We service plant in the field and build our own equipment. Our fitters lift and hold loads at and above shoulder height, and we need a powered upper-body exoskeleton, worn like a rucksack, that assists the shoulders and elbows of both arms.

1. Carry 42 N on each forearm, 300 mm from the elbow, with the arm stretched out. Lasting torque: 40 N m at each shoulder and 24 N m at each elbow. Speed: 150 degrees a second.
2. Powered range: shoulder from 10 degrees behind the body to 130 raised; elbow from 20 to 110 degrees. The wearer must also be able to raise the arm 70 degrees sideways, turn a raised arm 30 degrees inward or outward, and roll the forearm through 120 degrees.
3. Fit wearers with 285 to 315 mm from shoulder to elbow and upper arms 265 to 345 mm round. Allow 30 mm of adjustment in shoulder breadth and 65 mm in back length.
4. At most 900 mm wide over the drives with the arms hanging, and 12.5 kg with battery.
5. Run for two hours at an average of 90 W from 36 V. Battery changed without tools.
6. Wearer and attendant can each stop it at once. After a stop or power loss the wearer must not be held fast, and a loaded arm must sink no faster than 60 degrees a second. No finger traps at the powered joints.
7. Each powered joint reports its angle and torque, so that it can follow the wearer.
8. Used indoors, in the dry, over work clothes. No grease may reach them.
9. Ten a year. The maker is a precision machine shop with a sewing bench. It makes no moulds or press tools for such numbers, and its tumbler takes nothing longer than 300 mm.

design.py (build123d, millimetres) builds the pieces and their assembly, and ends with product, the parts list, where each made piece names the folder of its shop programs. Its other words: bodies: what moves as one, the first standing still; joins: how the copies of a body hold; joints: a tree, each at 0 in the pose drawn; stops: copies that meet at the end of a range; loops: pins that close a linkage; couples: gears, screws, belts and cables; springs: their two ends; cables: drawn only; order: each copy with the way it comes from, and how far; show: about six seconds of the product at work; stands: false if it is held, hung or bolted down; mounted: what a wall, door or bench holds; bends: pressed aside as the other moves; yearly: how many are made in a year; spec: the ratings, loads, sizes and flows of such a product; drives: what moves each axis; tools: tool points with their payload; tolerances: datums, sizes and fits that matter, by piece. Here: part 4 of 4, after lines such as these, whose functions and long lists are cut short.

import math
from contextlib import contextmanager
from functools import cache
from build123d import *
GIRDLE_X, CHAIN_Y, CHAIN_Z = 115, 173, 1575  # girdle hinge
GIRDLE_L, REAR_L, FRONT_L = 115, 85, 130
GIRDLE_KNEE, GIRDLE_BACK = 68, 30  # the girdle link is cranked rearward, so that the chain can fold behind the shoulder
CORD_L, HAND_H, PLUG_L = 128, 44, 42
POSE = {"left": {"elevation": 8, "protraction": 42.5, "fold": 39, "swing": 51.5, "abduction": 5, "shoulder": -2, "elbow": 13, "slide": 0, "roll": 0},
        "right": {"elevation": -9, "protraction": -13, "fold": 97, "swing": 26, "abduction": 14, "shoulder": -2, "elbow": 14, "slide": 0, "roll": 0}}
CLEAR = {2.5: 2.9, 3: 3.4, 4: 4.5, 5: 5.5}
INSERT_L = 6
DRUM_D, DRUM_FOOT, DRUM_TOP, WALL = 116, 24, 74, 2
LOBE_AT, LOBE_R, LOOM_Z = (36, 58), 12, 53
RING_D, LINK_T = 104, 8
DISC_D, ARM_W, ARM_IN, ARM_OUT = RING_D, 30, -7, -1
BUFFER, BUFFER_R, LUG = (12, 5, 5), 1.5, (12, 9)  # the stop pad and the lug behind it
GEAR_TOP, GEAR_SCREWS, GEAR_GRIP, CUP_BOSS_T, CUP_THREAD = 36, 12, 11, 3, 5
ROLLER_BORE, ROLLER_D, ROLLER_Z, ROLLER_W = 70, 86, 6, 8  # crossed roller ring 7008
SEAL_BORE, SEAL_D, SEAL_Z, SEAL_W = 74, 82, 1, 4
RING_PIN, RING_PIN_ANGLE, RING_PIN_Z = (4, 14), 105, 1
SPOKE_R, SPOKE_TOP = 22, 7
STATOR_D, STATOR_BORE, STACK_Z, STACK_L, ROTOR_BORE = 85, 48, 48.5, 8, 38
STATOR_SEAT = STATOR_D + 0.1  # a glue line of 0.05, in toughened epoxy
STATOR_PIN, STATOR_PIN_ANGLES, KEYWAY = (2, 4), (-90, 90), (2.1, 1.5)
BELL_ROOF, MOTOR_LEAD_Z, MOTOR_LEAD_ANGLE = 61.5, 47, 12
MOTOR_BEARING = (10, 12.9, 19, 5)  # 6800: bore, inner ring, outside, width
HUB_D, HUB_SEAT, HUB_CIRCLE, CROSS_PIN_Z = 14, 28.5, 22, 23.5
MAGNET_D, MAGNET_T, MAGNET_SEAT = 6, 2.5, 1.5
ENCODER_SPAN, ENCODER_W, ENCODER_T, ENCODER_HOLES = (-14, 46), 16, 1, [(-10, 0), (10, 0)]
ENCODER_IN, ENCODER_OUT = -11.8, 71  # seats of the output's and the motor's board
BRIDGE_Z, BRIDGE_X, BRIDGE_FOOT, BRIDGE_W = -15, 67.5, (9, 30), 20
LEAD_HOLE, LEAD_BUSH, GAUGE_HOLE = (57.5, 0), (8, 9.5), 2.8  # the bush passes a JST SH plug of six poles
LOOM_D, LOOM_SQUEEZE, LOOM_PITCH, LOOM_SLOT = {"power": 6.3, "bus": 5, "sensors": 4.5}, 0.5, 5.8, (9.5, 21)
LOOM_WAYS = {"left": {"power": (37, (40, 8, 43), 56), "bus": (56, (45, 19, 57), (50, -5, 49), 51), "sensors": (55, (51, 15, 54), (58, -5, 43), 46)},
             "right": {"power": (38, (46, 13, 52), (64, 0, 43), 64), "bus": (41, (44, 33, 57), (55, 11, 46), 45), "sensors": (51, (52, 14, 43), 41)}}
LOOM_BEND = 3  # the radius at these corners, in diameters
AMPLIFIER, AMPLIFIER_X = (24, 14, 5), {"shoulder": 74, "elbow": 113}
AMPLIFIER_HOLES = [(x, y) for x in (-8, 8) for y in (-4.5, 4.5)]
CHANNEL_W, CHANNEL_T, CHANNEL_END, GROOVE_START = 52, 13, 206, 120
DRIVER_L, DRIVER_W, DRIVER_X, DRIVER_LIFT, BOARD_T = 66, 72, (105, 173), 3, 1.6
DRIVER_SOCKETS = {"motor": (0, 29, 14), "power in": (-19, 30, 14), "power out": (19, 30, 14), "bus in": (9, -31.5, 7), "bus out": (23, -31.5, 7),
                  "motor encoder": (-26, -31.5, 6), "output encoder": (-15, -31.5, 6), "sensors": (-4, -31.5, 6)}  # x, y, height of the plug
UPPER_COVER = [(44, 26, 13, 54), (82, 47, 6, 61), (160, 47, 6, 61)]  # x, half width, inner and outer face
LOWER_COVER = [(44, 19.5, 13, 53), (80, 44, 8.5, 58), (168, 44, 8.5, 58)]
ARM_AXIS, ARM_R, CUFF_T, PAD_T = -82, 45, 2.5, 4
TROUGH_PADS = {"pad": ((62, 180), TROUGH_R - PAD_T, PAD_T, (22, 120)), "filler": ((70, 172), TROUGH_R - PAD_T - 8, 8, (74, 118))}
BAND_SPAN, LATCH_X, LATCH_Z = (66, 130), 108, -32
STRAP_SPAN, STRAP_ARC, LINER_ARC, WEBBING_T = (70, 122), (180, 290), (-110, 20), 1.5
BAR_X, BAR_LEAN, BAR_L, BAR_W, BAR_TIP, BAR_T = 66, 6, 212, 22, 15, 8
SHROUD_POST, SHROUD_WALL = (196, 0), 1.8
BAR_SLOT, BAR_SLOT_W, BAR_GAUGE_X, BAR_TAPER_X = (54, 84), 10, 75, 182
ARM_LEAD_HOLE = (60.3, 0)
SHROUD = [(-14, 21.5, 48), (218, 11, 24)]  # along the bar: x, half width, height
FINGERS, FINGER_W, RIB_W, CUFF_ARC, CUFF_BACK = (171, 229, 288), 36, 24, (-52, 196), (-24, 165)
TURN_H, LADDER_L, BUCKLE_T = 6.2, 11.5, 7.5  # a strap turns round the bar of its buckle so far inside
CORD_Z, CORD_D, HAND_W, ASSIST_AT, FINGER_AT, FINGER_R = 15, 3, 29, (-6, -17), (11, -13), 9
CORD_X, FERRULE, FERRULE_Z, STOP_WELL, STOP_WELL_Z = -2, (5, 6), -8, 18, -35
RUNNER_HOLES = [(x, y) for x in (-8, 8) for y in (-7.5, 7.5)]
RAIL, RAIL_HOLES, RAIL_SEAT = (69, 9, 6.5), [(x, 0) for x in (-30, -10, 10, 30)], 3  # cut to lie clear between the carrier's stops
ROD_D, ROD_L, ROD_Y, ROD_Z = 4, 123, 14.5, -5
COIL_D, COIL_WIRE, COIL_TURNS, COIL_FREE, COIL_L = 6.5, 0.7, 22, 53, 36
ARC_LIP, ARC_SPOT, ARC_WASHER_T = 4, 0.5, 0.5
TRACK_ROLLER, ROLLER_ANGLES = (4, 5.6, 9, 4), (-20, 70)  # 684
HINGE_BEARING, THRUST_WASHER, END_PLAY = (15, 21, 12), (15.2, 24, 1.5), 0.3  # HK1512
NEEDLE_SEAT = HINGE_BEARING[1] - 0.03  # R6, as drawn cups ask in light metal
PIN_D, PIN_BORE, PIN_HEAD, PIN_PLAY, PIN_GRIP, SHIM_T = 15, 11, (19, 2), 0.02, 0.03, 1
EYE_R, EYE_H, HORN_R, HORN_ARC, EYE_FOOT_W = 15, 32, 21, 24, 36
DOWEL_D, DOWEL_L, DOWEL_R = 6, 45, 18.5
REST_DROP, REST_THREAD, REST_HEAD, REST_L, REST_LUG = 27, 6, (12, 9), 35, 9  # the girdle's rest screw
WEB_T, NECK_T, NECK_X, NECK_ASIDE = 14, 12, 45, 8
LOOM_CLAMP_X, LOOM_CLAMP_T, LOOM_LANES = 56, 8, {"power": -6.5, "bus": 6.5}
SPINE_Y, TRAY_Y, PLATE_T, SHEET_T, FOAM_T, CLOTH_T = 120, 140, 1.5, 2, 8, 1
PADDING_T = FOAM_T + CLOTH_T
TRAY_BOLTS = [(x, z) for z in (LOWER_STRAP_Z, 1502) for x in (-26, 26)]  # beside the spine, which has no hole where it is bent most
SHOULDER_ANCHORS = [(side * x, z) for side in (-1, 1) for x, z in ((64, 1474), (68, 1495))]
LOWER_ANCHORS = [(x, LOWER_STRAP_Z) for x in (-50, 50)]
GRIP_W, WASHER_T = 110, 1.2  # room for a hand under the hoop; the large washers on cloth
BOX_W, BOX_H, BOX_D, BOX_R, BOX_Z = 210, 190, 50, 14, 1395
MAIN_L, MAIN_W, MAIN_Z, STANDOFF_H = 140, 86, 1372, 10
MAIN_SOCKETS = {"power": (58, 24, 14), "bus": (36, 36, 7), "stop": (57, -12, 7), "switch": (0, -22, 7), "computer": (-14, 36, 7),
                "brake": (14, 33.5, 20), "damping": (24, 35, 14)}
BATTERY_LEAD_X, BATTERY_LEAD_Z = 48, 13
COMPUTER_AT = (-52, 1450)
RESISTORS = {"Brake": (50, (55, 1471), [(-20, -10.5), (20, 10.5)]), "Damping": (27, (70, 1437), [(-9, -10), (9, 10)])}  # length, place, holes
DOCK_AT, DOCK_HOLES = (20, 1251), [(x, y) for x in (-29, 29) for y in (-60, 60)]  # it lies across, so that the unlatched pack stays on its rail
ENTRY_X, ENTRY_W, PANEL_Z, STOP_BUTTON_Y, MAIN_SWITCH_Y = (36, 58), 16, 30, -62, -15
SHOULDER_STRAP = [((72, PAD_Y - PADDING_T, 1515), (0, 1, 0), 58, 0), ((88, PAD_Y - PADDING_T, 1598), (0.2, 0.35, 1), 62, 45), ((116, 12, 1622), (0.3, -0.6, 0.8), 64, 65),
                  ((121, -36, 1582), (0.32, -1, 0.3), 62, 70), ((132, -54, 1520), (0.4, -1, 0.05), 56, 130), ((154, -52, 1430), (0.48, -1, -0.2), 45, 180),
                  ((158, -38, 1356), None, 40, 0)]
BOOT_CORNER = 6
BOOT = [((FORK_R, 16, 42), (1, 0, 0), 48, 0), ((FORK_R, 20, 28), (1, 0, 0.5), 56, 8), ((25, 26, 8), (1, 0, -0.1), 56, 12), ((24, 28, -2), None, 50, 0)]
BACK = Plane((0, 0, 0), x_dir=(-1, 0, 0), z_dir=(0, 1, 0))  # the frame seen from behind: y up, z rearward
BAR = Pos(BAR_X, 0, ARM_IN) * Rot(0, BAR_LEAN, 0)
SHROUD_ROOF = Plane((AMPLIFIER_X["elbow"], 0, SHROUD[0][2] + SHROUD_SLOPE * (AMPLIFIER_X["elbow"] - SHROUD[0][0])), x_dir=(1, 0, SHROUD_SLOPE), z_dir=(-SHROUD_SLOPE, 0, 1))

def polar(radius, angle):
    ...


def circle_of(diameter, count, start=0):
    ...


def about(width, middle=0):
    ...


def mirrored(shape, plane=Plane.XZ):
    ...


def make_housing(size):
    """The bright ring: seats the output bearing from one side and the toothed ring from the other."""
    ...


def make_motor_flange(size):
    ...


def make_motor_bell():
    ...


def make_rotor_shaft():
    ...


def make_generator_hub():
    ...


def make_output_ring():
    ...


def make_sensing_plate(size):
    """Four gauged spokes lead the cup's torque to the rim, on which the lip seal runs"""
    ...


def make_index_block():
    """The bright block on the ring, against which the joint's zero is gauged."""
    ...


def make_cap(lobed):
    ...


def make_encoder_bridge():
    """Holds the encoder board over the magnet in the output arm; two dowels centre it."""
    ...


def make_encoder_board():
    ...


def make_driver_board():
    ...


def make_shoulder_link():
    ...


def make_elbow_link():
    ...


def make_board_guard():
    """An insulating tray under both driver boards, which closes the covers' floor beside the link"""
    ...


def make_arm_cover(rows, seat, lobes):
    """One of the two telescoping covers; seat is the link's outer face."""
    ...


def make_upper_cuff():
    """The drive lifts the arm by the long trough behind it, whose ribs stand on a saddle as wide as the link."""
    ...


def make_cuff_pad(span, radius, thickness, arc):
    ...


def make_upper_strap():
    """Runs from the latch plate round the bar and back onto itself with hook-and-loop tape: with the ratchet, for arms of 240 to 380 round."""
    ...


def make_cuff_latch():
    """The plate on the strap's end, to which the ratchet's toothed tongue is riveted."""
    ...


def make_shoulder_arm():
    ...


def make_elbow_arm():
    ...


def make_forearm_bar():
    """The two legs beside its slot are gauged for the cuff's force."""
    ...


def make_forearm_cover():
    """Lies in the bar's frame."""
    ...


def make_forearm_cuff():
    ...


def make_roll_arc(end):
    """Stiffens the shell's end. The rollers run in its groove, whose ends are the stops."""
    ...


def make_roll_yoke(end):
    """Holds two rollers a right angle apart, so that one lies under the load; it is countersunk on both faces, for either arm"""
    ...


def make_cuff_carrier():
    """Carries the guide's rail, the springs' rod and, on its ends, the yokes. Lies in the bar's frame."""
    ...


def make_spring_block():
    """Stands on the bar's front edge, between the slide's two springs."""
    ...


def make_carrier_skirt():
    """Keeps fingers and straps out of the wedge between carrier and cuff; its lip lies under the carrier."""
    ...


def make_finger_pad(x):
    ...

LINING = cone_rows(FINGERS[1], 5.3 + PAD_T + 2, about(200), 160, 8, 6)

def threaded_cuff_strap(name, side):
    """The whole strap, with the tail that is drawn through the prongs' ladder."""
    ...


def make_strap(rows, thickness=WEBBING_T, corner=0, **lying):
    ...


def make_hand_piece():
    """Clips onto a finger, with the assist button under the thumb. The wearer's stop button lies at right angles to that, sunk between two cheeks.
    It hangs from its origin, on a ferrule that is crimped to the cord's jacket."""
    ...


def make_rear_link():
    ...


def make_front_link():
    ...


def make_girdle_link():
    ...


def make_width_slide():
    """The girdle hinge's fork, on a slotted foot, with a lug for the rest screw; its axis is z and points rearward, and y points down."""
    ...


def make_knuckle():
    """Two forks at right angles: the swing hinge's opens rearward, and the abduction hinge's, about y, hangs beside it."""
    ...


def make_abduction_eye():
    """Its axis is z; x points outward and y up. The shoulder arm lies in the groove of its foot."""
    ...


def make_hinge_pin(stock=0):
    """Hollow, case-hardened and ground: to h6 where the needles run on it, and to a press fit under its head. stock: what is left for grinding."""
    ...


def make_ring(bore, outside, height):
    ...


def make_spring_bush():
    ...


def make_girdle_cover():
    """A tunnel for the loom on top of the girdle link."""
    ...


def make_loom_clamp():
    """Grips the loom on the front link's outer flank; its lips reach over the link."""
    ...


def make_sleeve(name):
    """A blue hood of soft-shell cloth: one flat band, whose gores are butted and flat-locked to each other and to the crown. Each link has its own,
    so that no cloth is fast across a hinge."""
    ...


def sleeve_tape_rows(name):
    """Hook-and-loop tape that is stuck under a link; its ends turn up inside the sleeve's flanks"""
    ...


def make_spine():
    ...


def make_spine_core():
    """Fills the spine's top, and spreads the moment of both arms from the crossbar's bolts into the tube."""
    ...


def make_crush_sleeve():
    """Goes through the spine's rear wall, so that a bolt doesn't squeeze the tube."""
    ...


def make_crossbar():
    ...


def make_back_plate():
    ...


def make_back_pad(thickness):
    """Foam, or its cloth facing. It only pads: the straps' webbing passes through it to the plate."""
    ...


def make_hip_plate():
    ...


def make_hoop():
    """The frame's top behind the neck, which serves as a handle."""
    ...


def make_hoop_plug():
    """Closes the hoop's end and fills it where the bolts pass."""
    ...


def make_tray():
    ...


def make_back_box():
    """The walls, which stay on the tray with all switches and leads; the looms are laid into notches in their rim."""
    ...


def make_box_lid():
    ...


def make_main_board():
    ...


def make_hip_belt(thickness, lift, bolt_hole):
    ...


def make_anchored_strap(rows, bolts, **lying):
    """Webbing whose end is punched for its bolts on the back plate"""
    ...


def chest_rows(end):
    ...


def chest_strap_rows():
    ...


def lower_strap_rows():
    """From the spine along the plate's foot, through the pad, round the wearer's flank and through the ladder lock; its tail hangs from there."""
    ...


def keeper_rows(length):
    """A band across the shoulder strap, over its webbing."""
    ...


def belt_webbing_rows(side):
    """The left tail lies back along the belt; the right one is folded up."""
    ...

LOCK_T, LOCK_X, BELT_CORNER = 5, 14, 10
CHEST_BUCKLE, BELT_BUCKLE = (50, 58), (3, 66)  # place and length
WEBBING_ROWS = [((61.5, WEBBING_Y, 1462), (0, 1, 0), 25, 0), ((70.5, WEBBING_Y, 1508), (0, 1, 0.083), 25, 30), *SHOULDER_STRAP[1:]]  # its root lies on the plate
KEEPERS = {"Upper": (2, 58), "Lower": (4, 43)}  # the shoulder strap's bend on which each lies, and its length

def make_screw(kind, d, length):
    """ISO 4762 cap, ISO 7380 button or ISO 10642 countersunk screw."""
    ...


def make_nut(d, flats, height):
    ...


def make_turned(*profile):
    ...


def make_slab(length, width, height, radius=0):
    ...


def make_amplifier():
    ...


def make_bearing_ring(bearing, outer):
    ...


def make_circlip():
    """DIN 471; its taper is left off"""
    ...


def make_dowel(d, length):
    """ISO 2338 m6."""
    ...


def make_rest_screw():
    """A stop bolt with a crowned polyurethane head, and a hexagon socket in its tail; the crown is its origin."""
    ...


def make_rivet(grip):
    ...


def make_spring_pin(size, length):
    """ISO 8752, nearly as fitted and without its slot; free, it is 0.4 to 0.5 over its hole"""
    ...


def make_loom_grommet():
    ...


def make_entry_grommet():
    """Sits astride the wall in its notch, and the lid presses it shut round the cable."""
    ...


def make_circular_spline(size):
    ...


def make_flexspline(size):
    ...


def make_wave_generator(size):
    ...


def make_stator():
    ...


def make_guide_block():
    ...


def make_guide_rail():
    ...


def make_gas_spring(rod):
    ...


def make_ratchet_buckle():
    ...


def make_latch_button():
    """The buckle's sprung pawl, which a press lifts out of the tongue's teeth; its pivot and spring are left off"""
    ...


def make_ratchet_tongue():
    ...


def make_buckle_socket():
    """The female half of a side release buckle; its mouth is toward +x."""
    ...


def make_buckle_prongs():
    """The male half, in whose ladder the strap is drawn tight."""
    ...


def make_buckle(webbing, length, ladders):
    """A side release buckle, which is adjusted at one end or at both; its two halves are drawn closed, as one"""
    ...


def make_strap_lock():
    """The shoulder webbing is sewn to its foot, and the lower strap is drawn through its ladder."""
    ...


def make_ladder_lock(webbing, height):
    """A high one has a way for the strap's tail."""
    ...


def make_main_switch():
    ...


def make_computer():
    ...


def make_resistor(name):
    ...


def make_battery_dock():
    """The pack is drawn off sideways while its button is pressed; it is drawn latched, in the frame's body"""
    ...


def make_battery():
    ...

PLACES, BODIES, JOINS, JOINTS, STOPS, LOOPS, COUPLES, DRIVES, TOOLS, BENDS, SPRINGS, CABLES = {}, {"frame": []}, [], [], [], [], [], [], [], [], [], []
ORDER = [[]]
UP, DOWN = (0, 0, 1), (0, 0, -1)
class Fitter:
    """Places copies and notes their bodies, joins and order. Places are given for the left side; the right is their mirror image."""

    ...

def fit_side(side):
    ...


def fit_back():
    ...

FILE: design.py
def plug(fit, f, joint, socket, way=DOWN):
    """A cable's end on a driver board. The boards aren't mirrored, so their sockets change sides."""
    x, y, height = DRIVER_SOCKETS[socket]
    return "upper arm", f["upper arm"], (DRIVER_X[joint == "elbow"] + x, fit.hand * y, CHANNEL_T + DRIVER_LIFT + BOARD_T + height, *way)


def down_to(fit, f, joint, socket, radius, aside=0):
    """A cable's last quarter turn, from along the arm down into its socket."""
    name, place, end = plug(fit, f, joint, socket)
    return name, place * Pos(0, aside), (end[0] - radius, end[1], end[2] + radius, 1, 0, 0), end


def to_driver(fit, f, joint, socket, radius, aside=0):
    """A lead's way into its socket. One from the elbow runs past it and turns back, which leaves slack for lengthening the upper arm."""
    name, place, (x, y, z, *way), end = down_to(fit, f, joint, socket, radius, aside)
    inward, bend, high = -math.copysign(1, y), max(radius, 10), z + 5
    slack = [(x + 26, y + 2 * bend * inward, high, -1, 0, 0), (x, y + 2 * bend * inward, high, -1, 0, 0),
             (x - bend, y + bend * inward, (z + high) / 2, 0, -inward, 0)] if joint == "elbow" else []
    return name, place, *slack, (x, y, z, *way), end


def round_corners(points, radius):
    """A cable that cuts the corners of a line: its points and directions where each bend begins and ends, and at the line's end. Bends that meet share a point."""
    points, way = [Vector(point) for point in points], []
    for before, corner, after in zip(points, points[1:], points[2:]):
        into, onward = (corner - before).normalized(), (after - corner).normalized()
        setback = radius * math.tan(math.radians(into.get_angle(onward) / 2))
        way += [(*(corner - into * setback), *into), (*(corner + onward * setback), *onward)]
    way.append((*points[-1], *onward))
    return [point for point, following in zip(way, way[1:]) if math.dist(point[:3], following[:3]) > radius / 10] + way[-1:]


def lay_loom(fit, f):
    """Power and bus run from the back box round the outside of the chain, and with the shoulder's sensor cable in a loop into the shoulder cap.

    A bow behind the back pays out 55 mm through the girdle cover as the chain moves; the loop unwinds round the drum as the arm rises."""
    hanging, ahead, forward, entry = f["shoulder arm"] * Rot(0, 0, -90), (1, 0, 0), (0, -1, 0), TRAY_Y + SHEET_T + BOX_D - ENTRY_W / 2

    def loop(lane, name, socket):
        z, (first, *between, last), (body, place, end) = LOOM_Z + LOOM_PITCH * lane, LOOM_WAYS[fit.side][name], plug(fit, f, "shoulder", socket)
        inside = round_corners([(*LOBE_AT, z), (LOBE_AT[0], first, z), *between, (*end[:2], last), end[:3]], LOOM_BEND * LOOM_D[name])
        return (("shoulder arm", hanging, (20, 184, z - 18), (50, 215, z - 31, *ahead), (68, 176, z - 22, 0, -1, 0.3)),
                (body, place, (LOBE_AT[0], 74, z, *forward), *inside))

    for lane, name in ((-1, "power"), (1, "bus")):
        (x, y, height), side, level = MAIN_SOCKETS[name], 3 * lane, LOOM_LANES[name]
        clamped = (NECK_T + LOOM_D[name] - LOOM_SQUEEZE) / 2, level, *ahead
        start = TRAY_Y + STANDOFF_H + BOARD_T + height
        fit.cable(LOOM_D[name], ("frame", Pos(), (x, start, MAIN_Z + y, 0, 1, 0), (x, entry + 2, MAIN_Z + y + entry + 2 - start, *UP), (x, entry, 1478, *UP), (x, entry, 1510, *UP),
                      (x - 14, entry + 38, 1564), (x + 4, entry + 38, 1612), (102, CHAIN_Y + side, 1606, *ahead)),
                  ("girdle", f["girdle"], (14, side, 31, *ahead), (66, side, 28, *ahead), (GIRDLE_L - 18, GIRDLE_BACK + 13 + side / 2, 25 + side)),
                  ("rear link", f["rear link"], (2, 21 + side / 2, 22 + side), (44, 22, 10 + level / 2, 1, 0, -0.2)),
                  ("front link", f["front link"], (*polar(HORN_R + 5, 90 + POSE[fit.side]["fold"] / 2), 3 + level / 2), *[(LOOM_CLAMP_X + u, *clamped) for u in (-6, 6)],
                   (93, 19 + side / 2, side - 14)),
                  ("knuckle", f["knuckle"], (-4, 38 + side, 16 + side)),
                  ("shoulder arm", hanging, (16, 150, 38 + side)), *loop((lane + 1) / 2, name, f"{name} in"))
    fit.cable(LOOM_D["sensors"], ("shoulder arm", hanging, (0, AMPLIFIER_X["shoulder"] + AMPLIFIER[0] / 2, ARM_IN - 3, 0, 1, 0), (0, 118, -11, 0, 1, 0), (18, 148, 12)),
              *loop(-1, "sensors", "sensors"))
    for name, d, aside, bow, finish in (("power", 3, -1.6, 15, "red rubber"), ("power", 3, 1.6, 15, "black rubber"), ("bus", LOOM_D["bus"], 0, 20, "black rubber")):
        (body, place, start), (*_, end) = plug(fit, f, "shoulder", f"{name} out", UP), plug(fit, f, "elbow", f"{name} in")
        fit.cable(d, (body, place * Pos(0, aside), start, ((start[0] + end[0]) / 2, end[1], end[2] + bow, *ahead), end), finish=finish)


def lay_leads(fit, f):
    arm, bar, ahead, back = "upper arm", f["forearm"] * BAR, (1, 0, 0), (-1, 0, 0)
    gauge = [(*polar(SPOKE_R, 45), SPOKE_TOP + 0.8), (SPOKE_R, 4, SPOKE_TOP + 0.6, 0, -1, 0), (SPOKE_R, 0, 3, *DOWN), (SPOKE_R, 0, -2.6, *DOWN),
             (SPOKE_R + 3.4, 0, ARM_IN + 1, *ahead), (50, 0, ARM_IN + 1, *ahead)]
    for joint, at, heading in (("shoulder", f["upper arm"], 1), ("elbow", f["elbow"], -1)):
        way = polar(1, MOTOR_LEAD_ANGLE * fit.hand * heading)
        fit.cable(3.8, (arm, at, *[(r * way[0], r * way[1], MOTOR_LEAD_Z, *way, 0) for r in (STATOR_D / 2 - 2.5, DRUM_D / 2)]), to_driver(fit, f, joint, "motor", 12))
        for y, finish in ((-0.8, "red rubber"), (0.8, "black rubber")):  # each encoder's supply pair and its SPI lead
            fit.cable(1.5, (arm, at * Pos(0, y), (ENCODER_SPAN[1], 0, ENCODER_OUT - 2, *ahead), (51.5, 0, 63.5, *DOWN), (51.5, 0, 55.5, *DOWN), (57, 0, 50, *ahead)),
                      to_driver(fit, f, joint, "motor encoder", 6, heading * y), finish=finish)
            fit.cable(1.5, (arm, at * Pos(0, y), *[(x, 0, ENCODER_IN + 2, *ahead) for x in (ENCODER_SPAN[1], 52)], (LEAD_HOLE[0] + 1, 0, -2, *UP), (*LEAD_HOLE, 16, *UP),
                            (60.4, 0, 24), (66, 0, 36)),
                      to_driver(fit, f, joint, "output encoder", 8, heading * y), finish=finish)
    fit.cable(1, ("shoulder arm", f["shoulder arm"], *gauge, (AMPLIFIER_X["shoulder"] - AMPLIFIER[0] / 2, 0, ARM_IN - 2, *ahead)))
    roof, (near, far) = bar * SHROUD_ROOF.offset(-SHROUD_WALL - 3).location, about(AMPLIFIER[0])
    bush = f["forearm"] * Pos(*ARM_LEAD_HOLE, ARM_IN)
    fit.cable(1, ("forearm", f["forearm"], *gauge), ("forearm", bush, (-5, 0, -3.5, *ahead), (-2.5, 0, 0, *UP), (-1.5, 2.5, 12, *UP)),
              ("forearm", bar, (8, 5, 19, *ahead), (52, 4, 20, *ahead)), ("forearm", roof, (near, 3, 0, *ahead)))
    for side in (-1, 1):
        fit.cable(1, ("forearm", bar, (BAR_GAUGE_X, side * (BAR_SLOT_W / 2 - 0.8), BAR_T / 2, *back), (BAR_GAUGE_X - 12, side * 3, 16, *UP)), ("forearm", roof, (near, side * 5.5, 0, *ahead)))
    fit.cable(2, ("forearm", bar, (SHROUD[1][0] - 8, 0, CORD_Z, *back), (SHROUD_POST[0], 6, CORD_Z, *back)), ("forearm", roof, (far, 3, 0, *back)))

    def round_elbow(d):
        """From the forearm cover, through the elbow arm's bush and past the elbow's axis, into the arm cover; d: how far beside the sensor cable."""
        return (("forearm", bar, (52, 1 - d, 20, *back), (8, 1 - d, 22, *back)), ("forearm", bush, (1, 1.2 - d, 14, *DOWN), (1, 1.2 - d, 0, *DOWN)),
                ("forearm", f["forearm"], (49, 1.2 - d, BRIDGE_Z - 4, *back), (30, -3 - d, BRIDGE_Z - 4, *back)),
                (arm, f["elbow"], (24, d - 10, BRIDGE_Z - 4), (43, d - 21, -15, *ahead), (56, d - 21, -2, *UP), (56, d - 21, 12, *UP), (61, d - 16, 26), (76, d - 14, 34, *ahead)))

    fit.cable(3, ("forearm", roof, (near, -2, 0, *back)), *round_elbow(0), to_driver(fit, f, "elbow", "sensors", 11))
    fit.cable(2.4, ("forearm", bar, (SHROUD[1][0] - 8, 0, CORD_Z, *back), (SHROUD_POST[0], -6, CORD_Z, *back), (110, 0, CORD_Z, *back)), *round_elbow(2.8),
              to_driver(fit, f, "elbow", "bus out", 11))  # both stop loops, from the hand cord's socket


def lay_box_leads():
    fit, floor = Fitter(), BACK.offset(TRAY_Y + SHEET_T).location

    def socket(name, side=1):
        x, y, height = MAIN_SOCKETS[name]
        return side * x, MAIN_Z + y, STANDOFF_H - SHEET_T + BOARD_T + height, *DOWN

    def lead(d, *points):
        fit.cable(d, ("frame", floor, *points))

    lead(8, (BATTERY_LEAD_X, DOCK_AT[1] + 37, 5, 0, 1, 0), (BATTERY_LEAD_X, MAIN_Z - MAIN_W / 2 + 2, BATTERY_LEAD_Z, 0, 1, 0))
    for side in (-1, 1):
        lead(1.4, (BOX_W / 2 - 17, BOX_Z + MAIN_SWITCH_Y + side * 3, PANEL_Z, -1, 0, 0), (30, 1368 + side * 2, 40), (side * 1.25, *socket("switch")[1:]))
        lead(3, (side * (BOX_W / 2 - 26), BOX_Z + STOP_BUTTON_Y, PANEL_Z, -side, 0, 0), (side * 61, 1345, 34), socket("stop", side))
    lead(3, (COMPUTER_AT[0] + 4, COMPUTER_AT[1] - 24.5, 18, *UP), (-31, 1417, 36), socket("computer"))
    for name, (length, (x, y), _) in RESISTORS.items():
        end = socket(name.lower())
        lead(3, (x - length / 2, y, 9, -1, 0, 0), (end[0] + 8, y - 6, 20), (end[0] + 1, end[1] + 13, end[2] + 14, 0, -1, 0), end)


fit_back()
fit_side("left")
fit_side("right")
lay_box_leads()


def copies(piece, shape):
    return [place * shape for place in PLACES[piece]]


def made(material, finish, **more):
    return {"material": material, "finish": finish, **more}


def bought(name, finish, material, grams, **more):
    return {"bought": name, "finish": finish, "material": material, "grams": grams, **more}


def threads(d, pitch, z0, z1, at=((0, 0),), male=False):
    return [{"male": male, "d": d, "pitch": pitch, "from": [x, y, z0], "to": [x, y, z1]} for x, y in at]


BRIGHT, ANODISED = made("aluminium 7075-T6", "aluminium"), made("aluminium 7075-T6", "black anodised")
GREY = made("aluminium 7075-T6", "#303134 anodised")
STAINLESS, SHEET = made("stainless steel 303", "stainless steel"), made("aluminium 6061-T6", "#1a1a1c anodised")
NYLON, BLACK_NYLON, BOARD = made("PA12", "#28292b plastic"), made("PA12", "#18181a plastic"), made("FR4", "green plastic")
CLOTH, BLUE_CLOTH = made("fabric", "#141415 fabric"), made("fabric", "#131c33 fabric")
PADDING = made("foam", "#1c1c1e fabric")
GENERATOR_THREADS = threads(3, 0.5, HUB_SEAT, GEAR_TOP - 0.5, circle_of(HUB_CIRCLE, 3))
MOTOR = "frameless flat brushless motor 85 x 8 with keyways, 36 V 150 W, 0.6 N m, 3000 rpm"
ROLLER = "crossed roller bearing 70 x 86 x 8, RA7008"
GUIDE = f"miniature linear ball guide MGN9H, rail {RAIL[0]}"
RATCHET = "ratchet buckle with release lever and toothed tongue 13 x 78"
GAS_SPRING = "gas spring 6/15, stroke 80, 170 N"
BATTERY = "slide-in Li-ion battery 36 V 5 Ah with protection (BMS), thermistor and latched dock"
SHOW = [({"abduction": 18}, 0.4), ({"elevation": 0, "protraction": {"left": 10, "right": -23}}, 0.6),
        ({"shoulder": 30, "elbow": 25, "abduction": 10}, 0.7),
        ({"shoulder": 10, "elbow": 105, "roll": 60}, 1.1),
        ({"shoulder": 115, "elbow": 20, "elevation": 22, "abduction": -18, "roll": 0}, 1.5),
        ({"shoulder": None, "elbow": None, "elevation": 0, "abduction": 18}, 1.3),
        ({"elevation": None, "protraction": None}, 0.5), ({"abduction": None}, 0.4)]

if __name__ == "__main__":
    assembly = Compound(children=[
        *copies("Shoulder housing", make_housing(20)),  # Shoulder housing
        *copies("Shoulder motor flange", make_motor_flange(20)),  # Shoulder motor flange
        *copies("Shoulder sensing plate", make_sensing_plate(20)),  # Shoulder sensing plate
        *copies("Elbow housing", make_housing(17)),  # Elbow housing
        *copies("Elbow motor flange", make_motor_flange(17)),  # Elbow motor flange
        *copies("Elbow sensing plate", make_sensing_plate(17)),  # Elbow sensing plate
        *copies("Motor bell", make_motor_bell()),  # Motor bell
        *copies("Rotor shaft", make_rotor_shaft()),  # Rotor shaft
        *copies("Output ring", make_output_ring()),  # Output ring
        *copies("Shoulder link left", make_shoulder_link()),  # Shoulder link left
        *copies("Shoulder link right", mirrored(make_shoulder_link())),  # Shoulder link right
        *copies("Elbow link left", make_elbow_link()),  # Elbow link left
        *copies("Elbow link right", mirrored(make_elbow_link())),  # Elbow link right
        *copies("Forearm bar", make_forearm_bar()),  # Forearm bar
        *copies("Crush sleeve", make_crush_sleeve()),  # Crush sleeve
        *copies("Spine core", make_spine_core()),  # Spine core
        *copies("Index block", make_index_block()),  # Index block
        *copies("Generator hub", make_generator_hub()),  # Generator hub
        *copies("Spring bush", make_spring_bush()),  # Spring bush
        *copies("Hinge pin", make_hinge_pin()),  # Hinge pin
        *copies("Shoulder arm", make_shoulder_arm()),  # Shoulder arm
        *copies("Elbow arm", make_elbow_arm()),  # Elbow arm
        *copies("Width slide left", make_width_slide()),  # Width slide left
        *copies("Width slide right", mirrored(make_width_slide())),  # Width slide right
        *copies("Knuckle left", make_knuckle()),  # Knuckle left
        *copies("Knuckle right", mirrored(make_knuckle())),  # Knuckle right
        *copies("Abduction eye", make_abduction_eye()),  # Abduction eye
        *copies("Crossbar", make_crossbar()),  # Crossbar
        *copies("Rear chain link", make_rear_link()),  # Rear chain link
        *copies("Front chain link", make_front_link()),  # Front chain link
        *copies("Girdle link left", make_girdle_link()),  # Girdle link left
        *copies("Girdle link right", mirrored(make_girdle_link())),  # Girdle link right
        *copies("Shoulder cap left", make_cap(True)),  # Shoulder cap left
        *copies("Shoulder cap right", mirrored(make_cap(True))),  # Shoulder cap right
        *copies("Elbow cap", make_cap(False)),  # Elbow cap
        *copies("Upper arm cover", make_arm_cover(UPPER_COVER, CHANNEL_T, (1, -1))),  # Upper arm cover
        *copies("Lower arm cover", make_arm_cover(LOWER_COVER, LINK_T, ())),  # Lower arm cover
        *copies("Forearm cover", make_forearm_cover()),  # Forearm cover
        *copies("Cuff carrier", make_cuff_carrier()),  # Cuff carrier
        *copies("Carrier skirt", make_carrier_skirt()),  # Carrier skirt
        *copies("Spring block", make_spring_block()),  # Spring block
        *copies("Spring rod", make_turned((0, 0), (ROD_D, 0), (ROD_D, ROD_L), (0, ROD_L))),  # Spring rod
        *copies("Slide spring", make_ring(COIL_D - 2 * COIL_WIRE, COIL_D, COIL_L)),  # Slide spring
        *copies("Upper roll arc", make_roll_arc("Upper")),  # Upper roll arc
        *copies("Upper roll yoke", make_roll_yoke("Upper")),  # Upper roll yoke
        *copies("Lower roll arc", make_roll_arc("Lower")),  # Lower roll arc
        *copies("Lower roll yoke", make_roll_yoke("Lower")),  # Lower roll yoke
        *copies("Encoder bridge", make_encoder_bridge()),  # Encoder bridge
        *copies("Girdle cover", make_girdle_cover()),  # Girdle cover
        *copies("Loom clamp", make_loom_clamp()),  # Loom clamp
        *copies("Board guard", make_board_guard()),  # Board guard
        *copies("Hoop plug", make_hoop_plug()),  # Hoop plug

        *copies("Back box", make_back_box()),  # Back box
        *copies("Box lid", make_box_lid()),  # Box lid
        *copies("Upper cuff left", make_upper_cuff()),  # Upper cuff left
        *copies("Upper cuff right", mirrored(make_upper_cuff())),  # Upper cuff right
        *copies("Forearm cuff left", make_forearm_cuff()),  # Forearm cuff left
        *copies("Forearm cuff right", mirrored(make_forearm_cuff())),  # Forearm cuff right
        *copies("Cuff latch left", make_cuff_latch()),  # Cuff latch left
        *copies("Cuff latch right", mirrored(make_cuff_latch())),  # Cuff latch right
        *copies("Hand piece left", make_hand_piece()),  # Hand piece left
        *copies("Hand piece right", mirrored(make_hand_piece())),  # Hand piece right
        *copies("Encoder board", make_encoder_board()),  # Encoder board
        *copies("Driver board", make_driver_board()),  # Driver board
        *copies("Main board", make_main_board()),  # Main board
        *copies("Spine", make_spine()),  # Spine
        *copies("Hoop", make_hoop()),  # Hoop
        *copies("Back plate", make_back_plate()),  # Back plate
        *copies("Hip plate", make_hip_plate()),  # Hip plate
        *copies("Tray", make_tray()),  # Tray
        *copies("Upper cuff pad", make_finger_pad(FINGERS[0])),  # Upper cuff pad
        *copies("Middle cuff pad", make_finger_pad(FINGERS[1])),  # Middle cuff pad
        *copies("Lower cuff pad", make_finger_pad(FINGERS[2])),  # Lower cuff pad
        *copies("Cuff lining", make_strap(LINING, 2)),  # Cuff lining
        *copies("Upper cuff liner", make_cuff_pad(BAND_SPAN, ARM_R - PAD_T, PAD_T, LINER_ARC)),  # Upper cuff liner
        *copies("Trough pad", make_cuff_pad(*TROUGH_PADS["pad"])),  # Trough pad
        *copies("Trough filler", make_cuff_pad(*TROUGH_PADS["filler"])),  # Trough filler
        *copies("Upper cuff strap left", make_upper_strap()),  # Upper cuff strap left
        *copies("Upper cuff strap right", mirrored(make_upper_strap())),  # Upper cuff strap right
        *copies("Forearm strap left", make_strap(threaded_cuff_strap("Forearm", "left"))),  # Forearm strap left
        *copies("Forearm strap right", mirrored(make_strap(threaded_cuff_strap("Forearm", "right")))),  # Forearm strap right
        *copies("Wrist strap left", make_strap(threaded_cuff_strap("Wrist", "left"))),  # Wrist strap left
        *copies("Wrist strap right", mirrored(make_strap(threaded_cuff_strap("Wrist", "right")))),  # Wrist strap right
        *copies("Rear link tape", make_strap(sleeve_tape_rows("Rear"), CLOTH_T)),  # Rear link tape
        *copies("Front link tape", make_strap(sleeve_tape_rows("Front"), CLOTH_T)),  # Front link tape
        *copies("Rear sleeve left", make_sleeve("Rear")),  # Rear sleeve left
        *copies("Rear sleeve right", mirrored(make_sleeve("Rear"))),  # Rear sleeve right
        *copies("Front sleeve left", make_sleeve("Front")),  # Front sleeve left
        *copies("Front sleeve right", mirrored(make_sleeve("Front"))),  # Front sleeve right
        *copies("Sleeve boot left", make_strap(BOOT, CLOTH_T, BOOT_CORNER)),  # Sleeve boot left
        *copies("Sleeve boot right", mirrored(make_strap(BOOT, CLOTH_T, BOOT_CORNER))),  # Sleeve boot right
        *copies("Back pad", make_back_pad(FOAM_T)),  # Back pad
        *copies("Back pad facing", make_back_pad(CLOTH_T)),  # Back pad facing
        *copies("Hip belt foam", make_hip_belt(FOAM_T, 0, 16)),  # Hip belt foam
        *copies("Hip belt", make_hip_belt(CLOTH_T, FOAM_T, CLEAR[5])),  # Hip belt
        *copies("Shoulder foam left", make_strap(SHOULDER_STRAP, FOAM_T, 12)),  # Shoulder foam left
        *copies("Shoulder foam right", mirrored(make_strap(SHOULDER_STRAP, FOAM_T, 12))),  # Shoulder foam right
        *copies("Shoulder strap left", make_strap(SHOULDER_STRAP, CLOTH_T, 12, lift=FOAM_T)),  # Shoulder strap left
        *copies("Shoulder strap right", mirrored(make_strap(SHOULDER_STRAP, CLOTH_T, 12, lift=FOAM_T))),  # Shoulder strap right
        *copies("Shoulder webbing left", make_anchored_strap(WEBBING_ROWS, SHOULDER_ANCHORS, lift=PADDING_T, width=25)),  # Shoulder webbing left
        *copies("Shoulder webbing right", mirrored(make_anchored_strap(WEBBING_ROWS, SHOULDER_ANCHORS, lift=PADDING_T, width=25))),  # Shoulder webbing right
        *copies("Upper strap keeper", make_strap(keeper_rows(KEEPERS["Upper"][1]))),  # Upper strap keeper
        *copies("Lower strap keeper", make_strap(keeper_rows(KEEPERS["Lower"][1]))),  # Lower strap keeper
        *copies("Lower strap left", make_anchored_strap(lower_strap_rows(), LOWER_ANCHORS + TRAY_BOLTS)),  # Lower strap left
        *copies("Lower strap right", mirrored(make_anchored_strap(lower_strap_rows(), LOWER_ANCHORS + TRAY_BOLTS))),  # Lower strap right
        *copies("Belt webbing left", make_strap(belt_webbing_rows("left"), corner=BELT_CORNER)),  # Belt webbing left
        *copies("Belt webbing right", mirrored(make_strap(belt_webbing_rows("right"), corner=BELT_CORNER))),  # Belt webbing right
        *copies("Chest strap tab", make_strap(chest_rows(70))),  # Chest strap tab
        *copies("Chest strap", mirrored(make_strap(chest_strap_rows()))),  # Chest strap
        *copies("Shoulder circular spline", make_circular_spline(20)),  # Shoulder circular spline
        *copies("Shoulder flexspline", make_flexspline(20)),  # Shoulder flexspline
        *copies("Shoulder wave generator", make_wave_generator(20)),  # Shoulder wave generator
        *copies("Elbow circular spline", make_circular_spline(17)),  # Elbow circular spline
        *copies("Elbow flexspline", make_flexspline(17)),  # Elbow flexspline
        *copies("Elbow wave generator", make_wave_generator(17)),  # Elbow wave generator
        *copies("Motor stator", make_stator()),  # Motor stator
        *copies("Motor rotor", make_ring(ROTOR_BORE, STATOR_BORE - 1, STACK_L)),  # Motor rotor
        *copies("Hinge bearing", make_ring(*HINGE_BEARING)),  # Hinge bearing
        *copies("Thrust washer", make_ring(*THRUST_WASHER)),  # Thrust washer
        *copies("Motor bearing inner ring", make_bearing_ring(MOTOR_BEARING, False)),  # Motor bearing inner ring
        *copies("Motor bearing outer ring", make_bearing_ring(MOTOR_BEARING, True)),  # Motor bearing outer ring
        *copies("Roller inner ring", make_bearing_ring(TRACK_ROLLER, False)),  # Roller inner ring
        *copies("Roller outer ring", make_bearing_ring(TRACK_ROLLER, True)),  # Roller outer ring
        *copies("Output bearing inner ring", make_bearing_ring((ROLLER_BORE, 78, ROLLER_D, ROLLER_W), False)),  # Output bearing inner ring
        *copies("Output bearing outer ring", make_bearing_ring((ROLLER_BORE, 78, ROLLER_D, ROLLER_W), True)),  # Output bearing outer ring
        *copies("Lip seal", make_turned((SEAL_BORE + 2, 0), (SEAL_D, 0), (SEAL_D, SEAL_W), (SEAL_D - 2, SEAL_W), (SEAL_D - 3, 1.5), (SEAL_BORE, 3.5), (SEAL_BORE, 2.5))),  # Lip seal
        *copies("Strain gauge bridge", make_slab(7, 5, 0.3)),  # Strain gauge bridge
        *copies("Encoder magnet", make_turned((0, 0), (MAGNET_D, 0), (MAGNET_D, MAGNET_T), (0, MAGNET_T))),  # Encoder magnet
        *copies("Shoulder stop buffer", make_slab(*BUFFER, BUFFER_R)),  # Shoulder stop buffer
        *copies("Elbow stop buffer", make_slab(*BUFFER, BUFFER_R)),  # Elbow stop buffer
        *copies("Bridge amplifier", make_amplifier()),  # Bridge amplifier
        *copies("Lead bush", make_ring(*LEAD_BUSH, LINK_T)),  # Lead bush
        *copies("Gauge lead grommet", make_ring(1, GAUGE_HOLE + 0.4, 2.5)),  # Gauge lead grommet
        *copies("Loom grommet", make_loom_grommet()),  # Loom grommet
        *copies("Thermal pad", make_slab(48, 24, DRIVER_LIFT)),  # Thermal pad
        *copies("Guide block", make_guide_block()),  # Guide block
        *copies("Guide rail", make_guide_rail()),  # Guide rail
        *copies("Hand cord plug", make_turned((0, -8), (6, -8), (6, 0), (9, 0), (9, 26), (7, 27), (6, PLUG_L), (0, PLUG_L))),  # Hand cord plug
        *copies("Cord ferrule", make_ring(CORD_D - 0.3, *FERRULE)),  # Cord ferrule
        *copies("Assist button", make_turned((0, 0), (10, 0), (10, 8), (7, 8), (7, 10), (0, 10))),  # Assist button
        *copies("Hand stop button", make_turned((0, -12), (12, -12), (12, 0), (14, 0), (14, 1), (9, 1), (9, 3), (16, 3), (16, 5), (12, 6.5), (0, 6.5))),  # Hand stop button
        *copies("Latch button", make_latch_button()),  # Latch button
        *copies("Ratchet buckle", make_ratchet_buckle()),  # Ratchet buckle
        *copies("Ratchet tongue", make_ratchet_tongue()),  # Ratchet tongue
        *copies("Gas spring rod", make_gas_spring(True)),  # Gas spring rod
        *copies("Gas spring cylinder", make_gas_spring(False)),  # Gas spring cylinder
        *copies("Shim", make_ring(PIN_D + 0.1, 21, SHIM_T)),  # Shim
        *copies("Circlip", make_circlip()),  # Circlip
        *copies("Rest screw", make_rest_screw()),  # Rest screw
        *copies("Jam nut", make_nut(REST_THREAD, 10, 3)),  # Jam nut
        *copies("Stop dowel", make_spring_pin(DOWEL_D, DOWEL_L)),  # Stop dowel
        *copies("Cross pin", make_spring_pin(3, HUB_D)),  # Cross pin
        *copies("Ring pin", make_spring_pin(*RING_PIN)),  # Ring pin
        *copies("Stator pin", make_spring_pin(*STATOR_PIN)),  # Stator pin
        *copies("Bridge dowel", make_dowel(3, 20)),  # Bridge dowel
        *copies("Roller pin", make_dowel(4, 10)),  # Roller pin
        *copies("Battery dock", make_battery_dock()),  # Battery dock
        *copies("Battery", make_battery()),  # Battery
        *copies("Computer", make_computer()),  # Computer
        *copies("Brake resistor", make_resistor("Brake")),  # Brake resistor
        *copies("Damping resistor", make_resistor("Damping")),  # Damping resistor
        *copies("Entry grommet", make_entry_grommet()),  # Entry grommet
        *copies("Stop button", make_turned((0, -26), (14, -26), (14, -9), (16, -9), (16, 0), (22, 0), (22, 3), (15, 3), (15, 10), (29, 10), (29, 17), (22, 21), (0, 21))),  # Stop button
        *copies("Stop button nut", make_ring(16, 21, 4)),  # Stop button nut
        *copies("Main switch", make_main_switch()),  # Main switch
        *copies("Chest buckle", make_buckle(20, CHEST_BUCKLE[1], 1)),  # Chest buckle
        *copies("Belt buckle", make_buckle(45, BELT_BUCKLE[1], 2)),  # Belt buckle
        *copies("Strap ladder lock", make_strap_lock()),  # Strap ladder lock
        *copies("Belt ladder lock", make_ladder_lock(45, BUCKLE_T)),  # Belt ladder lock
        *copies("Chest slider", make_ladder_lock(20, LOCK_T)),  # Chest slider
        *copies("Cuff buckle socket", make_buckle_socket()),  # Cuff buckle socket
        *copies("Cuff buckle prongs", make_buckle_prongs()),  # Cuff buckle prongs
        *copies("Insert", make_turned((3, -INSERT_L), (4, -INSERT_L), (4, 0), (3, 0))),  # Insert
        *copies("Encoder insert", make_turned((2, -3), (3, -3), (3, 0), (2, 0))),  # Encoder insert
        *copies("Washer M5", make_ring(5.3, 10, 1)),  # Washer M5
        *copies("Washer M4", make_ring(4.3, 9, 0.8)),  # Washer M4
        *copies("Arc washer", make_ring(2.7, 6, ARC_WASHER_T)),  # Arc washer
        *copies("Wave washer", make_ring(5.3, 10, 0.5)),  # Wave washer
        *copies("Standoff", make_ring(2.5, 4.2, STANDOFF_H)),  # Standoff
        *copies("Tray spacer", make_ring(5.3, 10, TRAY_Y - SPINE_Y)),  # Tray spacer
        *copies("Clinch nut", make_turned((4, -0.9), (5.4, -0.9), (5.4, 0), (7.9, 0), (7.9, 2), (4, 2))),  # Clinch nut
        *copies("Rivet", make_rivet(3.6)),  # Rivet
        *copies("Tongue rivet", make_rivet(6.1)),  # Tongue rivet
        *copies("Belt washer", make_ring(5.3, 15, WASHER_T)),  # Belt washer
        *copies("Nut M5", make_nut(5, 8, 6.2)),  # Nut M5
        *copies("Nut M3", make_nut(3, 5.5, 4)),  # Nut M3
        *copies("Encoder screw", make_screw("ISO4762", 2, 4)),  # Encoder screw
        *copies("Amplifier screw", make_screw("ISO7380", 2.5, 6)),  # Amplifier screw
        *copies("Dock screw", make_screw("ISO7380", 4, 8)),  # Dock screw
        *copies("Board screw", make_screw("ISO4762", 2.5, 10)),  # Board screw
        *copies("Thread-locked bell screw", make_screw("ISO4762", 3, 5)),  # Thread-locked bell screw
        *copies("Screw M3x8", make_screw("ISO4762", 3, 8)),  # Screw M3x8
        *copies("Screw M3x10", make_screw("ISO4762", 3, 10)),  # Screw M3x10
        *copies("Screw M3x14", make_screw("ISO4762", 3, 14)),  # Screw M3x14
        *copies("Screw M3x16", make_screw("ISO4762", 3, 16)),  # Screw M3x16
        *copies("Gear screw", make_screw("ISO4762", 3, 16)),  # Gear screw
        *copies("Screw M3x20", make_screw("ISO4762", 3, 20)),  # Screw M3x20
        *copies("Cap screw", make_screw("ISO4762", 3, 30)),  # Cap screw
        *copies("Cup screw", make_screw("ISO4762", 5, 10)),  # Cup screw
        *copies("Output screw", make_screw("ISO10642", 4, 20)),  # Output screw
        *copies("Lid screw", make_screw("ISO7380", 3, 8)),  # Lid screw
        *copies("Skirt screw", make_screw("ISO7380", 2.5, 8)),  # Skirt screw
        *copies("Spring block screw", make_screw("ISO7380", 2.5, 12)),  # Spring block screw
        *copies("Buckle screw", make_screw("ISO10642", 3, 8)),  # Buckle screw
        *copies("Arc screw", make_screw("ISO7380", 2.5, 10)),  # Arc screw
        *copies("Yoke screw", make_screw("ISO10642", 3, 10)),  # Yoke screw
        *copies("Screw M4x16", make_screw("ISO4762", 4, 16)),  # Screw M4x16
        *copies("Screw M5x16", make_screw("ISO4762", 5, 16)),  # Screw M5x16
        *copies("Index screw", make_screw("ISO7380", 3, 8)),  # Index screw
        *copies("Length clamp screw", make_screw("ISO4762", 5, 14)),  # Length clamp screw
        *copies("Button screw M4x10", make_screw("ISO7380", 4, 10)),  # Button screw M4x10
        *copies("Button screw M5x12", make_screw("ISO7380", 5, 12)),  # Button screw M5x12
        *copies("Button screw M5x16", make_screw("ISO7380", 5, 16)),  # Button screw M5x16
        *copies("Button screw M5x25", make_screw("ISO7380", 5, 25)),  # Button screw M5x25
        *copies("Button screw M5x30", make_screw("ISO7380", 5, 30)),  # Button screw M5x30
        *copies("Button screw M5x35", make_screw("ISO7380", 5, 35)),  # Button screw M5x35
    ])

product = {
    "name": "Powered two-arm upper-body exoskeleton",
    "yearly": 10,
    "pieces": {name: piece if "bought" in piece else {"folder": name.lower().replace(" ", "_"), **piece} for name, piece in {
        "Shoulder housing": BRIGHT,
        "Shoulder motor flange": BRIGHT,
        "Shoulder sensing plate": BRIGHT,
        "Elbow housing": BRIGHT,
        "Elbow motor flange": BRIGHT,
        "Elbow sensing plate": BRIGHT,
        "Motor bell": BRIGHT,
        "Rotor shaft": BRIGHT,
        "Output ring": BRIGHT,
        "Shoulder link left": BRIGHT,
        "Shoulder link right": BRIGHT,
        "Elbow link left": BRIGHT,
        "Elbow link right": BRIGHT,
        "Forearm bar": BRIGHT,
        "Crush sleeve": BRIGHT,
        "Spine core": BRIGHT,
        "Index block": BRIGHT,
        "Generator hub": STAINLESS,
        "Spring bush": STAINLESS,
        "Hinge pin": made("case-hardening steel 16MnCr5", "blackened steel"),
        "Shoulder arm": ANODISED,
        "Elbow arm": ANODISED,
        "Width slide left": ANODISED,
        "Width slide right": ANODISED,
        "Knuckle left": ANODISED,
        "Knuckle right": ANODISED,
        "Abduction eye": ANODISED,
        "Crossbar": ANODISED,
        "Rear chain link": ANODISED,
        "Front chain link": ANODISED,
        "Girdle link left": ANODISED,
        "Girdle link right": ANODISED,
        "Shoulder cap left": NYLON,
        "Shoulder cap right": NYLON,
        "Elbow cap": NYLON,
        "Upper arm cover": NYLON,
        "Lower arm cover": NYLON,
        "Forearm cover": NYLON,
        "Cuff carrier": GREY,
        "Carrier skirt": NYLON,
        "Spring block": GREY,
        "Spring rod": STAINLESS,
        "Slide spring": made("spring steel", "steel"),
        "Upper roll arc": GREY,
        "Upper roll yoke": GREY,
        "Lower roll arc": GREY,
        "Lower roll yoke": GREY,
        "Encoder bridge": ANODISED,
        "Girdle cover": BLACK_NYLON,
        "Loom clamp": BLACK_NYLON,
        "Board guard": BLACK_NYLON,
        "Hoop plug": BLACK_NYLON,
        "Back box": BLACK_NYLON,
        "Box lid": BLACK_NYLON,
        "Upper cuff left": NYLON,
        "Upper cuff right": NYLON,
        "Forearm cuff left": NYLON,
        "Forearm cuff right": NYLON,
        "Cuff latch left": BLACK_NYLON,
        "Cuff latch right": BLACK_NYLON,
        "Hand piece left": BLACK_NYLON,
        "Hand piece right": BLACK_NYLON,
        "Encoder board": BOARD,
        "Driver board": BOARD,
        "Main board": BOARD,
        "Spine": made("aluminium 6061-T6", "#1a1a1c anodised"),
        "Hoop": made("aluminium 6061-T4", "#1a1a1c anodised"),
        "Back plate": made("aluminium 7075-T6", "#1a1a1c anodised"),
        "Hip plate": SHEET,
        "Tray": SHEET,
        "Upper cuff pad": made("foam", "#c4301c plastic"),
        "Middle cuff pad": made("foam", "#c4301c plastic"),
        "Lower cuff pad": made("foam", "#c4301c plastic"),
        "Cuff lining": CLOTH,
        "Upper cuff liner": made("foam", "black rubber"),
        "Trough pad": made("foam", "black rubber"),
        "Trough filler": made("foam", "black rubber"),
        "Upper cuff strap left": CLOTH,
        "Upper cuff strap right": CLOTH,
        "Forearm strap left": CLOTH,
        "Forearm strap right": CLOTH,
        "Wrist strap left": CLOTH,
        "Wrist strap right": CLOTH,
        "Rear link tape": CLOTH,
        "Front link tape": CLOTH,
        "Rear sleeve left": BLUE_CLOTH,
        "Rear sleeve right": BLUE_CLOTH,
        "Front sleeve left": BLUE_CLOTH,
        "Front sleeve right": BLUE_CLOTH,
        "Sleeve boot left": BLUE_CLOTH,
        "Sleeve boot right": BLUE_CLOTH,
        "Back pad": PADDING,
        "Back pad facing": CLOTH,
        "Hip belt foam": PADDING,
        "Hip belt": CLOTH,
        "Shoulder foam left": PADDING,
        "Shoulder foam right": PADDING,
        "Shoulder strap left": CLOTH,
        "Shoulder strap right": CLOTH,
        "Shoulder webbing left": CLOTH,
        "Shoulder webbing right": CLOTH,
        "Upper strap keeper": CLOTH,
        "Lower strap keeper": CLOTH,
        "Lower strap left": CLOTH,
        "Lower strap right": CLOTH,
        "Belt webbing left": CLOTH,
        "Belt webbing right": CLOTH,
        "Chest strap tab": CLOTH,
        "Chest strap": CLOTH,
        "Shoulder circular spline": bought("strain wave reducer cup set size 20, 100:1", "steel", "steel", 105),
        "Shoulder flexspline": bought("strain wave reducer cup set size 20, 100:1", "steel", "steel", 45),
        "Shoulder wave generator": bought("strain wave reducer cup set size 20, 100:1", "steel", "steel", 70, threads=GENERATOR_THREADS),
        "Elbow circular spline": bought("strain wave reducer cup set size 17, 100:1", "steel", "steel", 60),
        "Elbow flexspline": bought("strain wave reducer cup set size 17, 100:1", "steel", "steel", 30),
        "Elbow wave generator": bought("strain wave reducer cup set size 17, 100:1", "steel", "steel", 50, threads=GENERATOR_THREADS),
        "Motor stator": bought(MOTOR, "copper", "steel", 210),
        "Motor rotor": bought(MOTOR, "steel", "steel", 42),
        "Hinge bearing": bought("drawn cup needle bearing 15 x 21 x 12, HK1512", "steel", "steel", 11),
        "Thrust washer": bought("self-lubricating polyamide thrust washer 15 x 24 x 1.5", "dark grey plastic", "PA6", 0.5),
        "Motor bearing inner ring": {"bought": "BEARING 6800"},
        "Motor bearing outer ring": {"bought": "BEARING 6800"},
        "Roller inner ring": {"bought": "BEARING 684"},
        "Roller outer ring": {"bought": "BEARING 684"},
        "Output bearing inner ring": bought(ROLLER, "steel", "steel", 47),
        "Output bearing outer ring": bought(ROLLER, "steel", "steel", 53),
        "Lip seal": bought("radial lip seal 74 x 82 x 4", "black rubber", "rubber NBR", 6),
        "Strain gauge bridge": bought("foil strain gauge, full bridge 350 ohm", "#c8902c plastic", "polyimide", 0.1),
        "Encoder magnet": {"bought": "MAGNET 6x2.5"},
        "Shoulder stop buffer": bought("polyurethane buffer pad 12 x 5 x 5, 95 Shore A", "black plastic", "TPU", 0.6),
        "Elbow stop buffer": bought("polyurethane buffer pad 12 x 5 x 5, 95 Shore A", "#c4301c plastic", "TPU", 0.6),
        "Bridge amplifier": bought("potted strain gauge amplifier module, 2 channels and switch input, 3.3 V 30 mA", "black plastic", "PA6", 3,
                                   threads=threads(2.5, 0.45, 0, AMPLIFIER[2], AMPLIFIER_HOLES)),
        "Lead bush": bought("cable bush 8 x 9.5 x 8", "black plastic", "PA6", 0.2),
        "Gauge lead grommet": bought("single wire grommet 1 x 3.2", "black rubber", "rubber NBR", 0.1),
        "Loom grommet": bought("split grommet for three cables, slot 9.5 x 21", "black rubber", "rubber NBR", 1.5),
        "Thermal pad": bought("thermal gap pad 48 x 24 x 3", "grey rubber", "silicone", 8),
        "Guide block": bought(GUIDE, "steel", "steel", 26, threads=threads(3, 0.5, -3.5, 0, RUNNER_HOLES)),
        "Guide rail": bought(GUIDE, "steel", "steel", 27),
        "Hand cord plug": bought("keyed push-pull plug and socket, 6 pins, with bend relief", "black plastic", "PA6", 7),
        "Cord ferrule": bought("crimp ferrule 5 x 6 for a 3 mm cord", "aluminium", "aluminium", 0.2),
        "Assist button": bought("sealed push button 10 mm, 5 V 20 mA", "black plastic", "PA6", 2),
        "Hand stop button": bought("latching stop button 12 mm, 2 NC, 48 V 0.1 A", "red plastic", "PA6", 5),
        "Latch button": bought(RATCHET, "#e8542a plastic", "acetal (POM)", 2),
        "Ratchet buckle": bought(RATCHET, "#28292b plastic", "PA6", 5),
        "Ratchet tongue": bought(RATCHET, "#28292b plastic", "PA6", 3),
        "Gas spring rod": bought(GAS_SPRING, "chrome", "steel", 25),
        "Gas spring cylinder": bought(GAS_SPRING, "black paint", "steel", 45),
        "Shim": bought("shim ring DIN 988 15 x 21 x 1", "steel", "steel", 1.3),
        "Circlip": bought("circlip DIN 471 15 x 1", "blackened steel", "spring steel", 0.7, flexible=True),
        "Rest screw": bought("stop bolt M6 x 35 with polyurethane head", "blackened steel", "steel", 10,
                             threads=threads(REST_THREAD, 1, -REST_HEAD[1], -REST_HEAD[1] - REST_L, male=True)),
        "Jam nut": {"bought": "ISO4035 M6"},
        "Stop dowel": bought("slotted spring pin ISO 8752 6 x 45", "steel", "steel", 6.2),
        "Cross pin": bought("slotted spring pin ISO 8752 3 x 14", "steel", "steel", 0.5),
        "Ring pin": bought("slotted spring pin ISO 8752 4 x 14", "steel", "steel", 0.9),
        "Stator pin": bought("slotted spring pin ISO 8752 2 x 4", "steel", "steel", 0.06),
        "Bridge dowel": {"bought": "ISO2338 3x20"},
        "Roller pin": {"bought": "ISO2338 4x10"},
        "Battery dock": bought(BATTERY, "black plastic", "PC-ABS", 70, threads=threads(4, 0.7, 0, 8, DOCK_HOLES)),
        "Battery": bought(BATTERY, "dark grey plastic", "PC-ABS", 880),
        "Computer": bought("single-board computer 85 x 56, 5 V 3 A", "green plastic", "FR4", 46),
        "Brake resistor": bought("aluminium-clad resistor 6.8 ohm 50 W", "brass", "aluminium", 30),
        "Damping resistor": bought("aluminium-clad resistor 1 ohm 25 W", "brass", "aluminium", 14),
        "Entry grommet": bought("split cable grommet 16 x 16 for cables of 5 to 6.5", "black rubber", "rubber NBR", 3),
        "Stop button": bought("emergency stop button 16 mm, 2 NC, 48 V 1 A", "red plastic", "PA6", 23, threads=threads(16, 1, 0, -9, male=True)),
        "Stop button nut": bought("panel nut M16x1", "black plastic", "PA6", 1, threads=threads(16, 1, 0, 4)),
        "Main switch": {"bought": "SWITCH rocker"},
        "Chest buckle": bought("side release buckle 20 mm", "#3a3a3c plastic", "PA6", 8),
        "Belt buckle": bought("side release buckle 45 mm, adjustable at both ends", "#3a3a3c plastic", "PA6", 26),
        "Strap ladder lock": bought("ladder lock 25 mm", "#3a3a3c plastic", "PA6", 4),
        "Belt ladder lock": bought("ladder lock 45 mm", "#3a3a3c plastic", "PA6", 7),
        "Chest slider": bought("sternum strap slider 20 mm", "#3a3a3c plastic", "PA6", 3),
        "Cuff buckle socket": bought("side release buckle 20 mm, female half", "#1a1a1c plastic", "PA6", 4),
        "Cuff buckle prongs": bought("side release buckle 20 mm, male half", "#1a1a1c plastic", "PA6", 3),
        "Insert": {"bought": "INSERT M3x6"},
        "Encoder insert": {"bought": "INSERT M2x3"},
        "Washer M5": {"bought": "ISO7089 M5"},
        "Washer M4": {"bought": "ISO7089 M4"},
        "Arc washer": {"bought": "ISO7089 M2.5"},
        "Wave washer": {"bought": "DIN137 M5"},
        "Standoff": {"bought": "STANDOFF M2.5x10"},
        "Tray spacer": bought("spacer sleeve 5.3 x 10 x 20", "aluminium", "aluminium", 3),
        "Clinch nut": {"bought": "CLINCH M4"},
        "Rivet": {"bought": "RIVET 3x3.6", "finish": "aluminium"},
        "Tongue rivet": {"bought": "RIVET 3x6.1", "finish": "black paint"},
        "Belt washer": bought("large washer ISO 7093 M5", "steel", "steel", 1.4),
        "Nut M5": {"bought": "ISO7040 M5"},
        "Nut M3": {"bought": "ISO10511 M3"},
        "Encoder screw": {"bought": "ISO4762 M2x4"},
        "Amplifier screw": {"bought": "ISO7380 M2.5x6"},
        "Dock screw": {"bought": "ISO7380 M4x8"},
        "Board screw": {"bought": "ISO4762 M2.5x10"},
        "Thread-locked bell screw": {"bought": "ISO4762 M3x5"},
        "Screw M3x8": {"bought": "ISO4762 M3x8"},
        "Screw M3x10": {"bought": "ISO4762 M3x10"},
        "Screw M3x14": {"bought": "ISO4762 M3x14"},
        "Screw M3x16": {"bought": "ISO4762 M3x16"},
        "Gear screw": {"bought": "ISO4762 M3x16"},
        "Screw M3x20": {"bought": "ISO4762 M3x20"},
        "Cap screw": {"bought": "ISO4762 M3x30"},
        "Cup screw": {"bought": "ISO4762 M5x10"},
        "Output screw": {"bought": "ISO10642 M4x20"},
        "Lid screw": {"bought": "ISO7380 M3x8"},
        "Skirt screw": {"bought": "ISO7380 M2.5x8"},
        "Spring block screw": {"bought": "ISO7380 M2.5x12"},
        "Buckle screw": {"bought": "ISO10642 M3x8"},
        "Arc screw": {"bought": "ISO7380 M2.5x10"},
        "Yoke screw": {"bought": "ISO10642 M3x10"},
        "Screw M4x16": {"bought": "ISO4762 M4x16"},
        "Screw M5x16": {"bought": "ISO4762 M5x16"},
        "Index screw": {"bought": "ISO7380 M3x8"},
        "Length clamp screw": {"bought": "ISO4762 M5x14"},
        "Button screw M4x10": {"bought": "ISO7380 M4x10"},
        "Button screw M5x12": {"bought": "ISO7380 M5x12"},
        "Button screw M5x16": {"bought": "ISO7380 M5x16"},
        "Button screw M5x25": {"bought": "ISO7380 M5x25"},
        "Button screw M5x30": {"bought": "ISO7380 M5x30"},
        "Button screw M5x35": {"bought": "ISO7380 M5x35"},
    }.items()},
    "bodies": BODIES, "joins": JOINS, "joints": JOINTS, "stops": STOPS, "loops": LOOPS, "couples": COUPLES, "bends": BENDS, "springs": SPRINGS,
    "drives": DRIVES, "tools": TOOLS,
    # Rails from the main board in the back box:
    #   36 V, 16 A, peak 34 A   battery by XT60 and 2 x 4 mm2, 30 A fuse, two stop channels in series; then for each arm (8 A, peak 17 A) a 15 A fuse,
    #                           XT30 and 2 x 1.5 mm2 to the shoulder driver, and two silicone cores of 1.5 mm2 on to the elbow driver
    #   5 V, 3 A                step-down converter, turned on by the main switch; relay coil, computer lead
    # Rails on each driver board, from its 36 V:
    #   12 V, 0.5 A             gate drivers
    #   3.3 V, 0.5 A            controller, both encoders, bridge amplifier
    # Shoulder motor (5 A, peak 10 A) and elbow motor (3 A, peak 7 A): the bridge of their own driver board, by the motor lead. No brakes, no fans.
    # Motor and output encoders: SPI sockets of that driver, by the encoder leads. Torque gauges, the forearm bar's gauges and assist button: the bridge
    # amplifier on their link, then the sensor cable to the driver's sensor socket. Drivers and computer share the CAN pair of the bus cable.
    # Each of the four stop buttons opens both stop channels, with no controller between: the wearer's two in the hand pieces, by hand cord, stop lead
    # and four cores of the bus cable; the attendant's two on the back box, by their own leads. A torn cord or a pulled plug stops the drives too.
    # The brake resistor takes what the motors feed back. After a stop or a loss of power the relay drops and lays the damping resistor across the drives'
    # rail, so that a raised arm with its rated load sinks at about 45 degrees a second. Both stop channels and the precharge switch are held on through the
    # other side of that same changeover contact, so that the battery is never on the resistor.
    "cables": CABLES,
    "order": ORDER[0],
    "tolerances": {piece: {"general": "ISO 2768-mK", "features": [{"at": [x, y, 0], "d": NEEDLE_SEAT, "size": "JS6", "ra": 0.8} for x, y in seats]}  # 21 R6
                   for piece, seats in (("Girdle link left", [(0, 0), (GIRDLE_L, GIRDLE_BACK)]), ("Girdle link right", [(0, 0), (GIRDLE_L, -GIRDLE_BACK)]),
                                        ("Rear chain link", [(REAR_L, 0)]), ("Front chain link", [(FRONT_L, 0)]), ("Abduction eye", [(0, 0)]))}
    | {"Motor bell": {"general": "ISO 2768-mK", "features": [{"at": [0, 0, STACK_Z], "d": STATOR_SEAT, "size": "H7", "ra": 1.6}]}},
    "show": [{"move": {f"{side} {joint}": 0 if angle is None else (angle[side] if isinstance(angle, dict) else angle) - POSE[side][joint]
                       for side in POSE for joint, angle in pose.items()}, "seconds": seconds} for pose, seconds in SHOW],
    "stands": False, "mounted": ["Back plate-1", "Hip plate-1"],  # it is worn, not bolted down; the wearer's back and pelvis carry these two
    "spec": {"grams": 12500,
             "size": [800, None, None], "volts": 36, "watts": 90, "run_hours": 2,
             "loads": [*({"joint": drive["joint"], "newton_metres": drive["rated"]} for drive in DRIVES), *({"on": tool["on"], "newtons": 42} for tool in TOOLS)]},
}
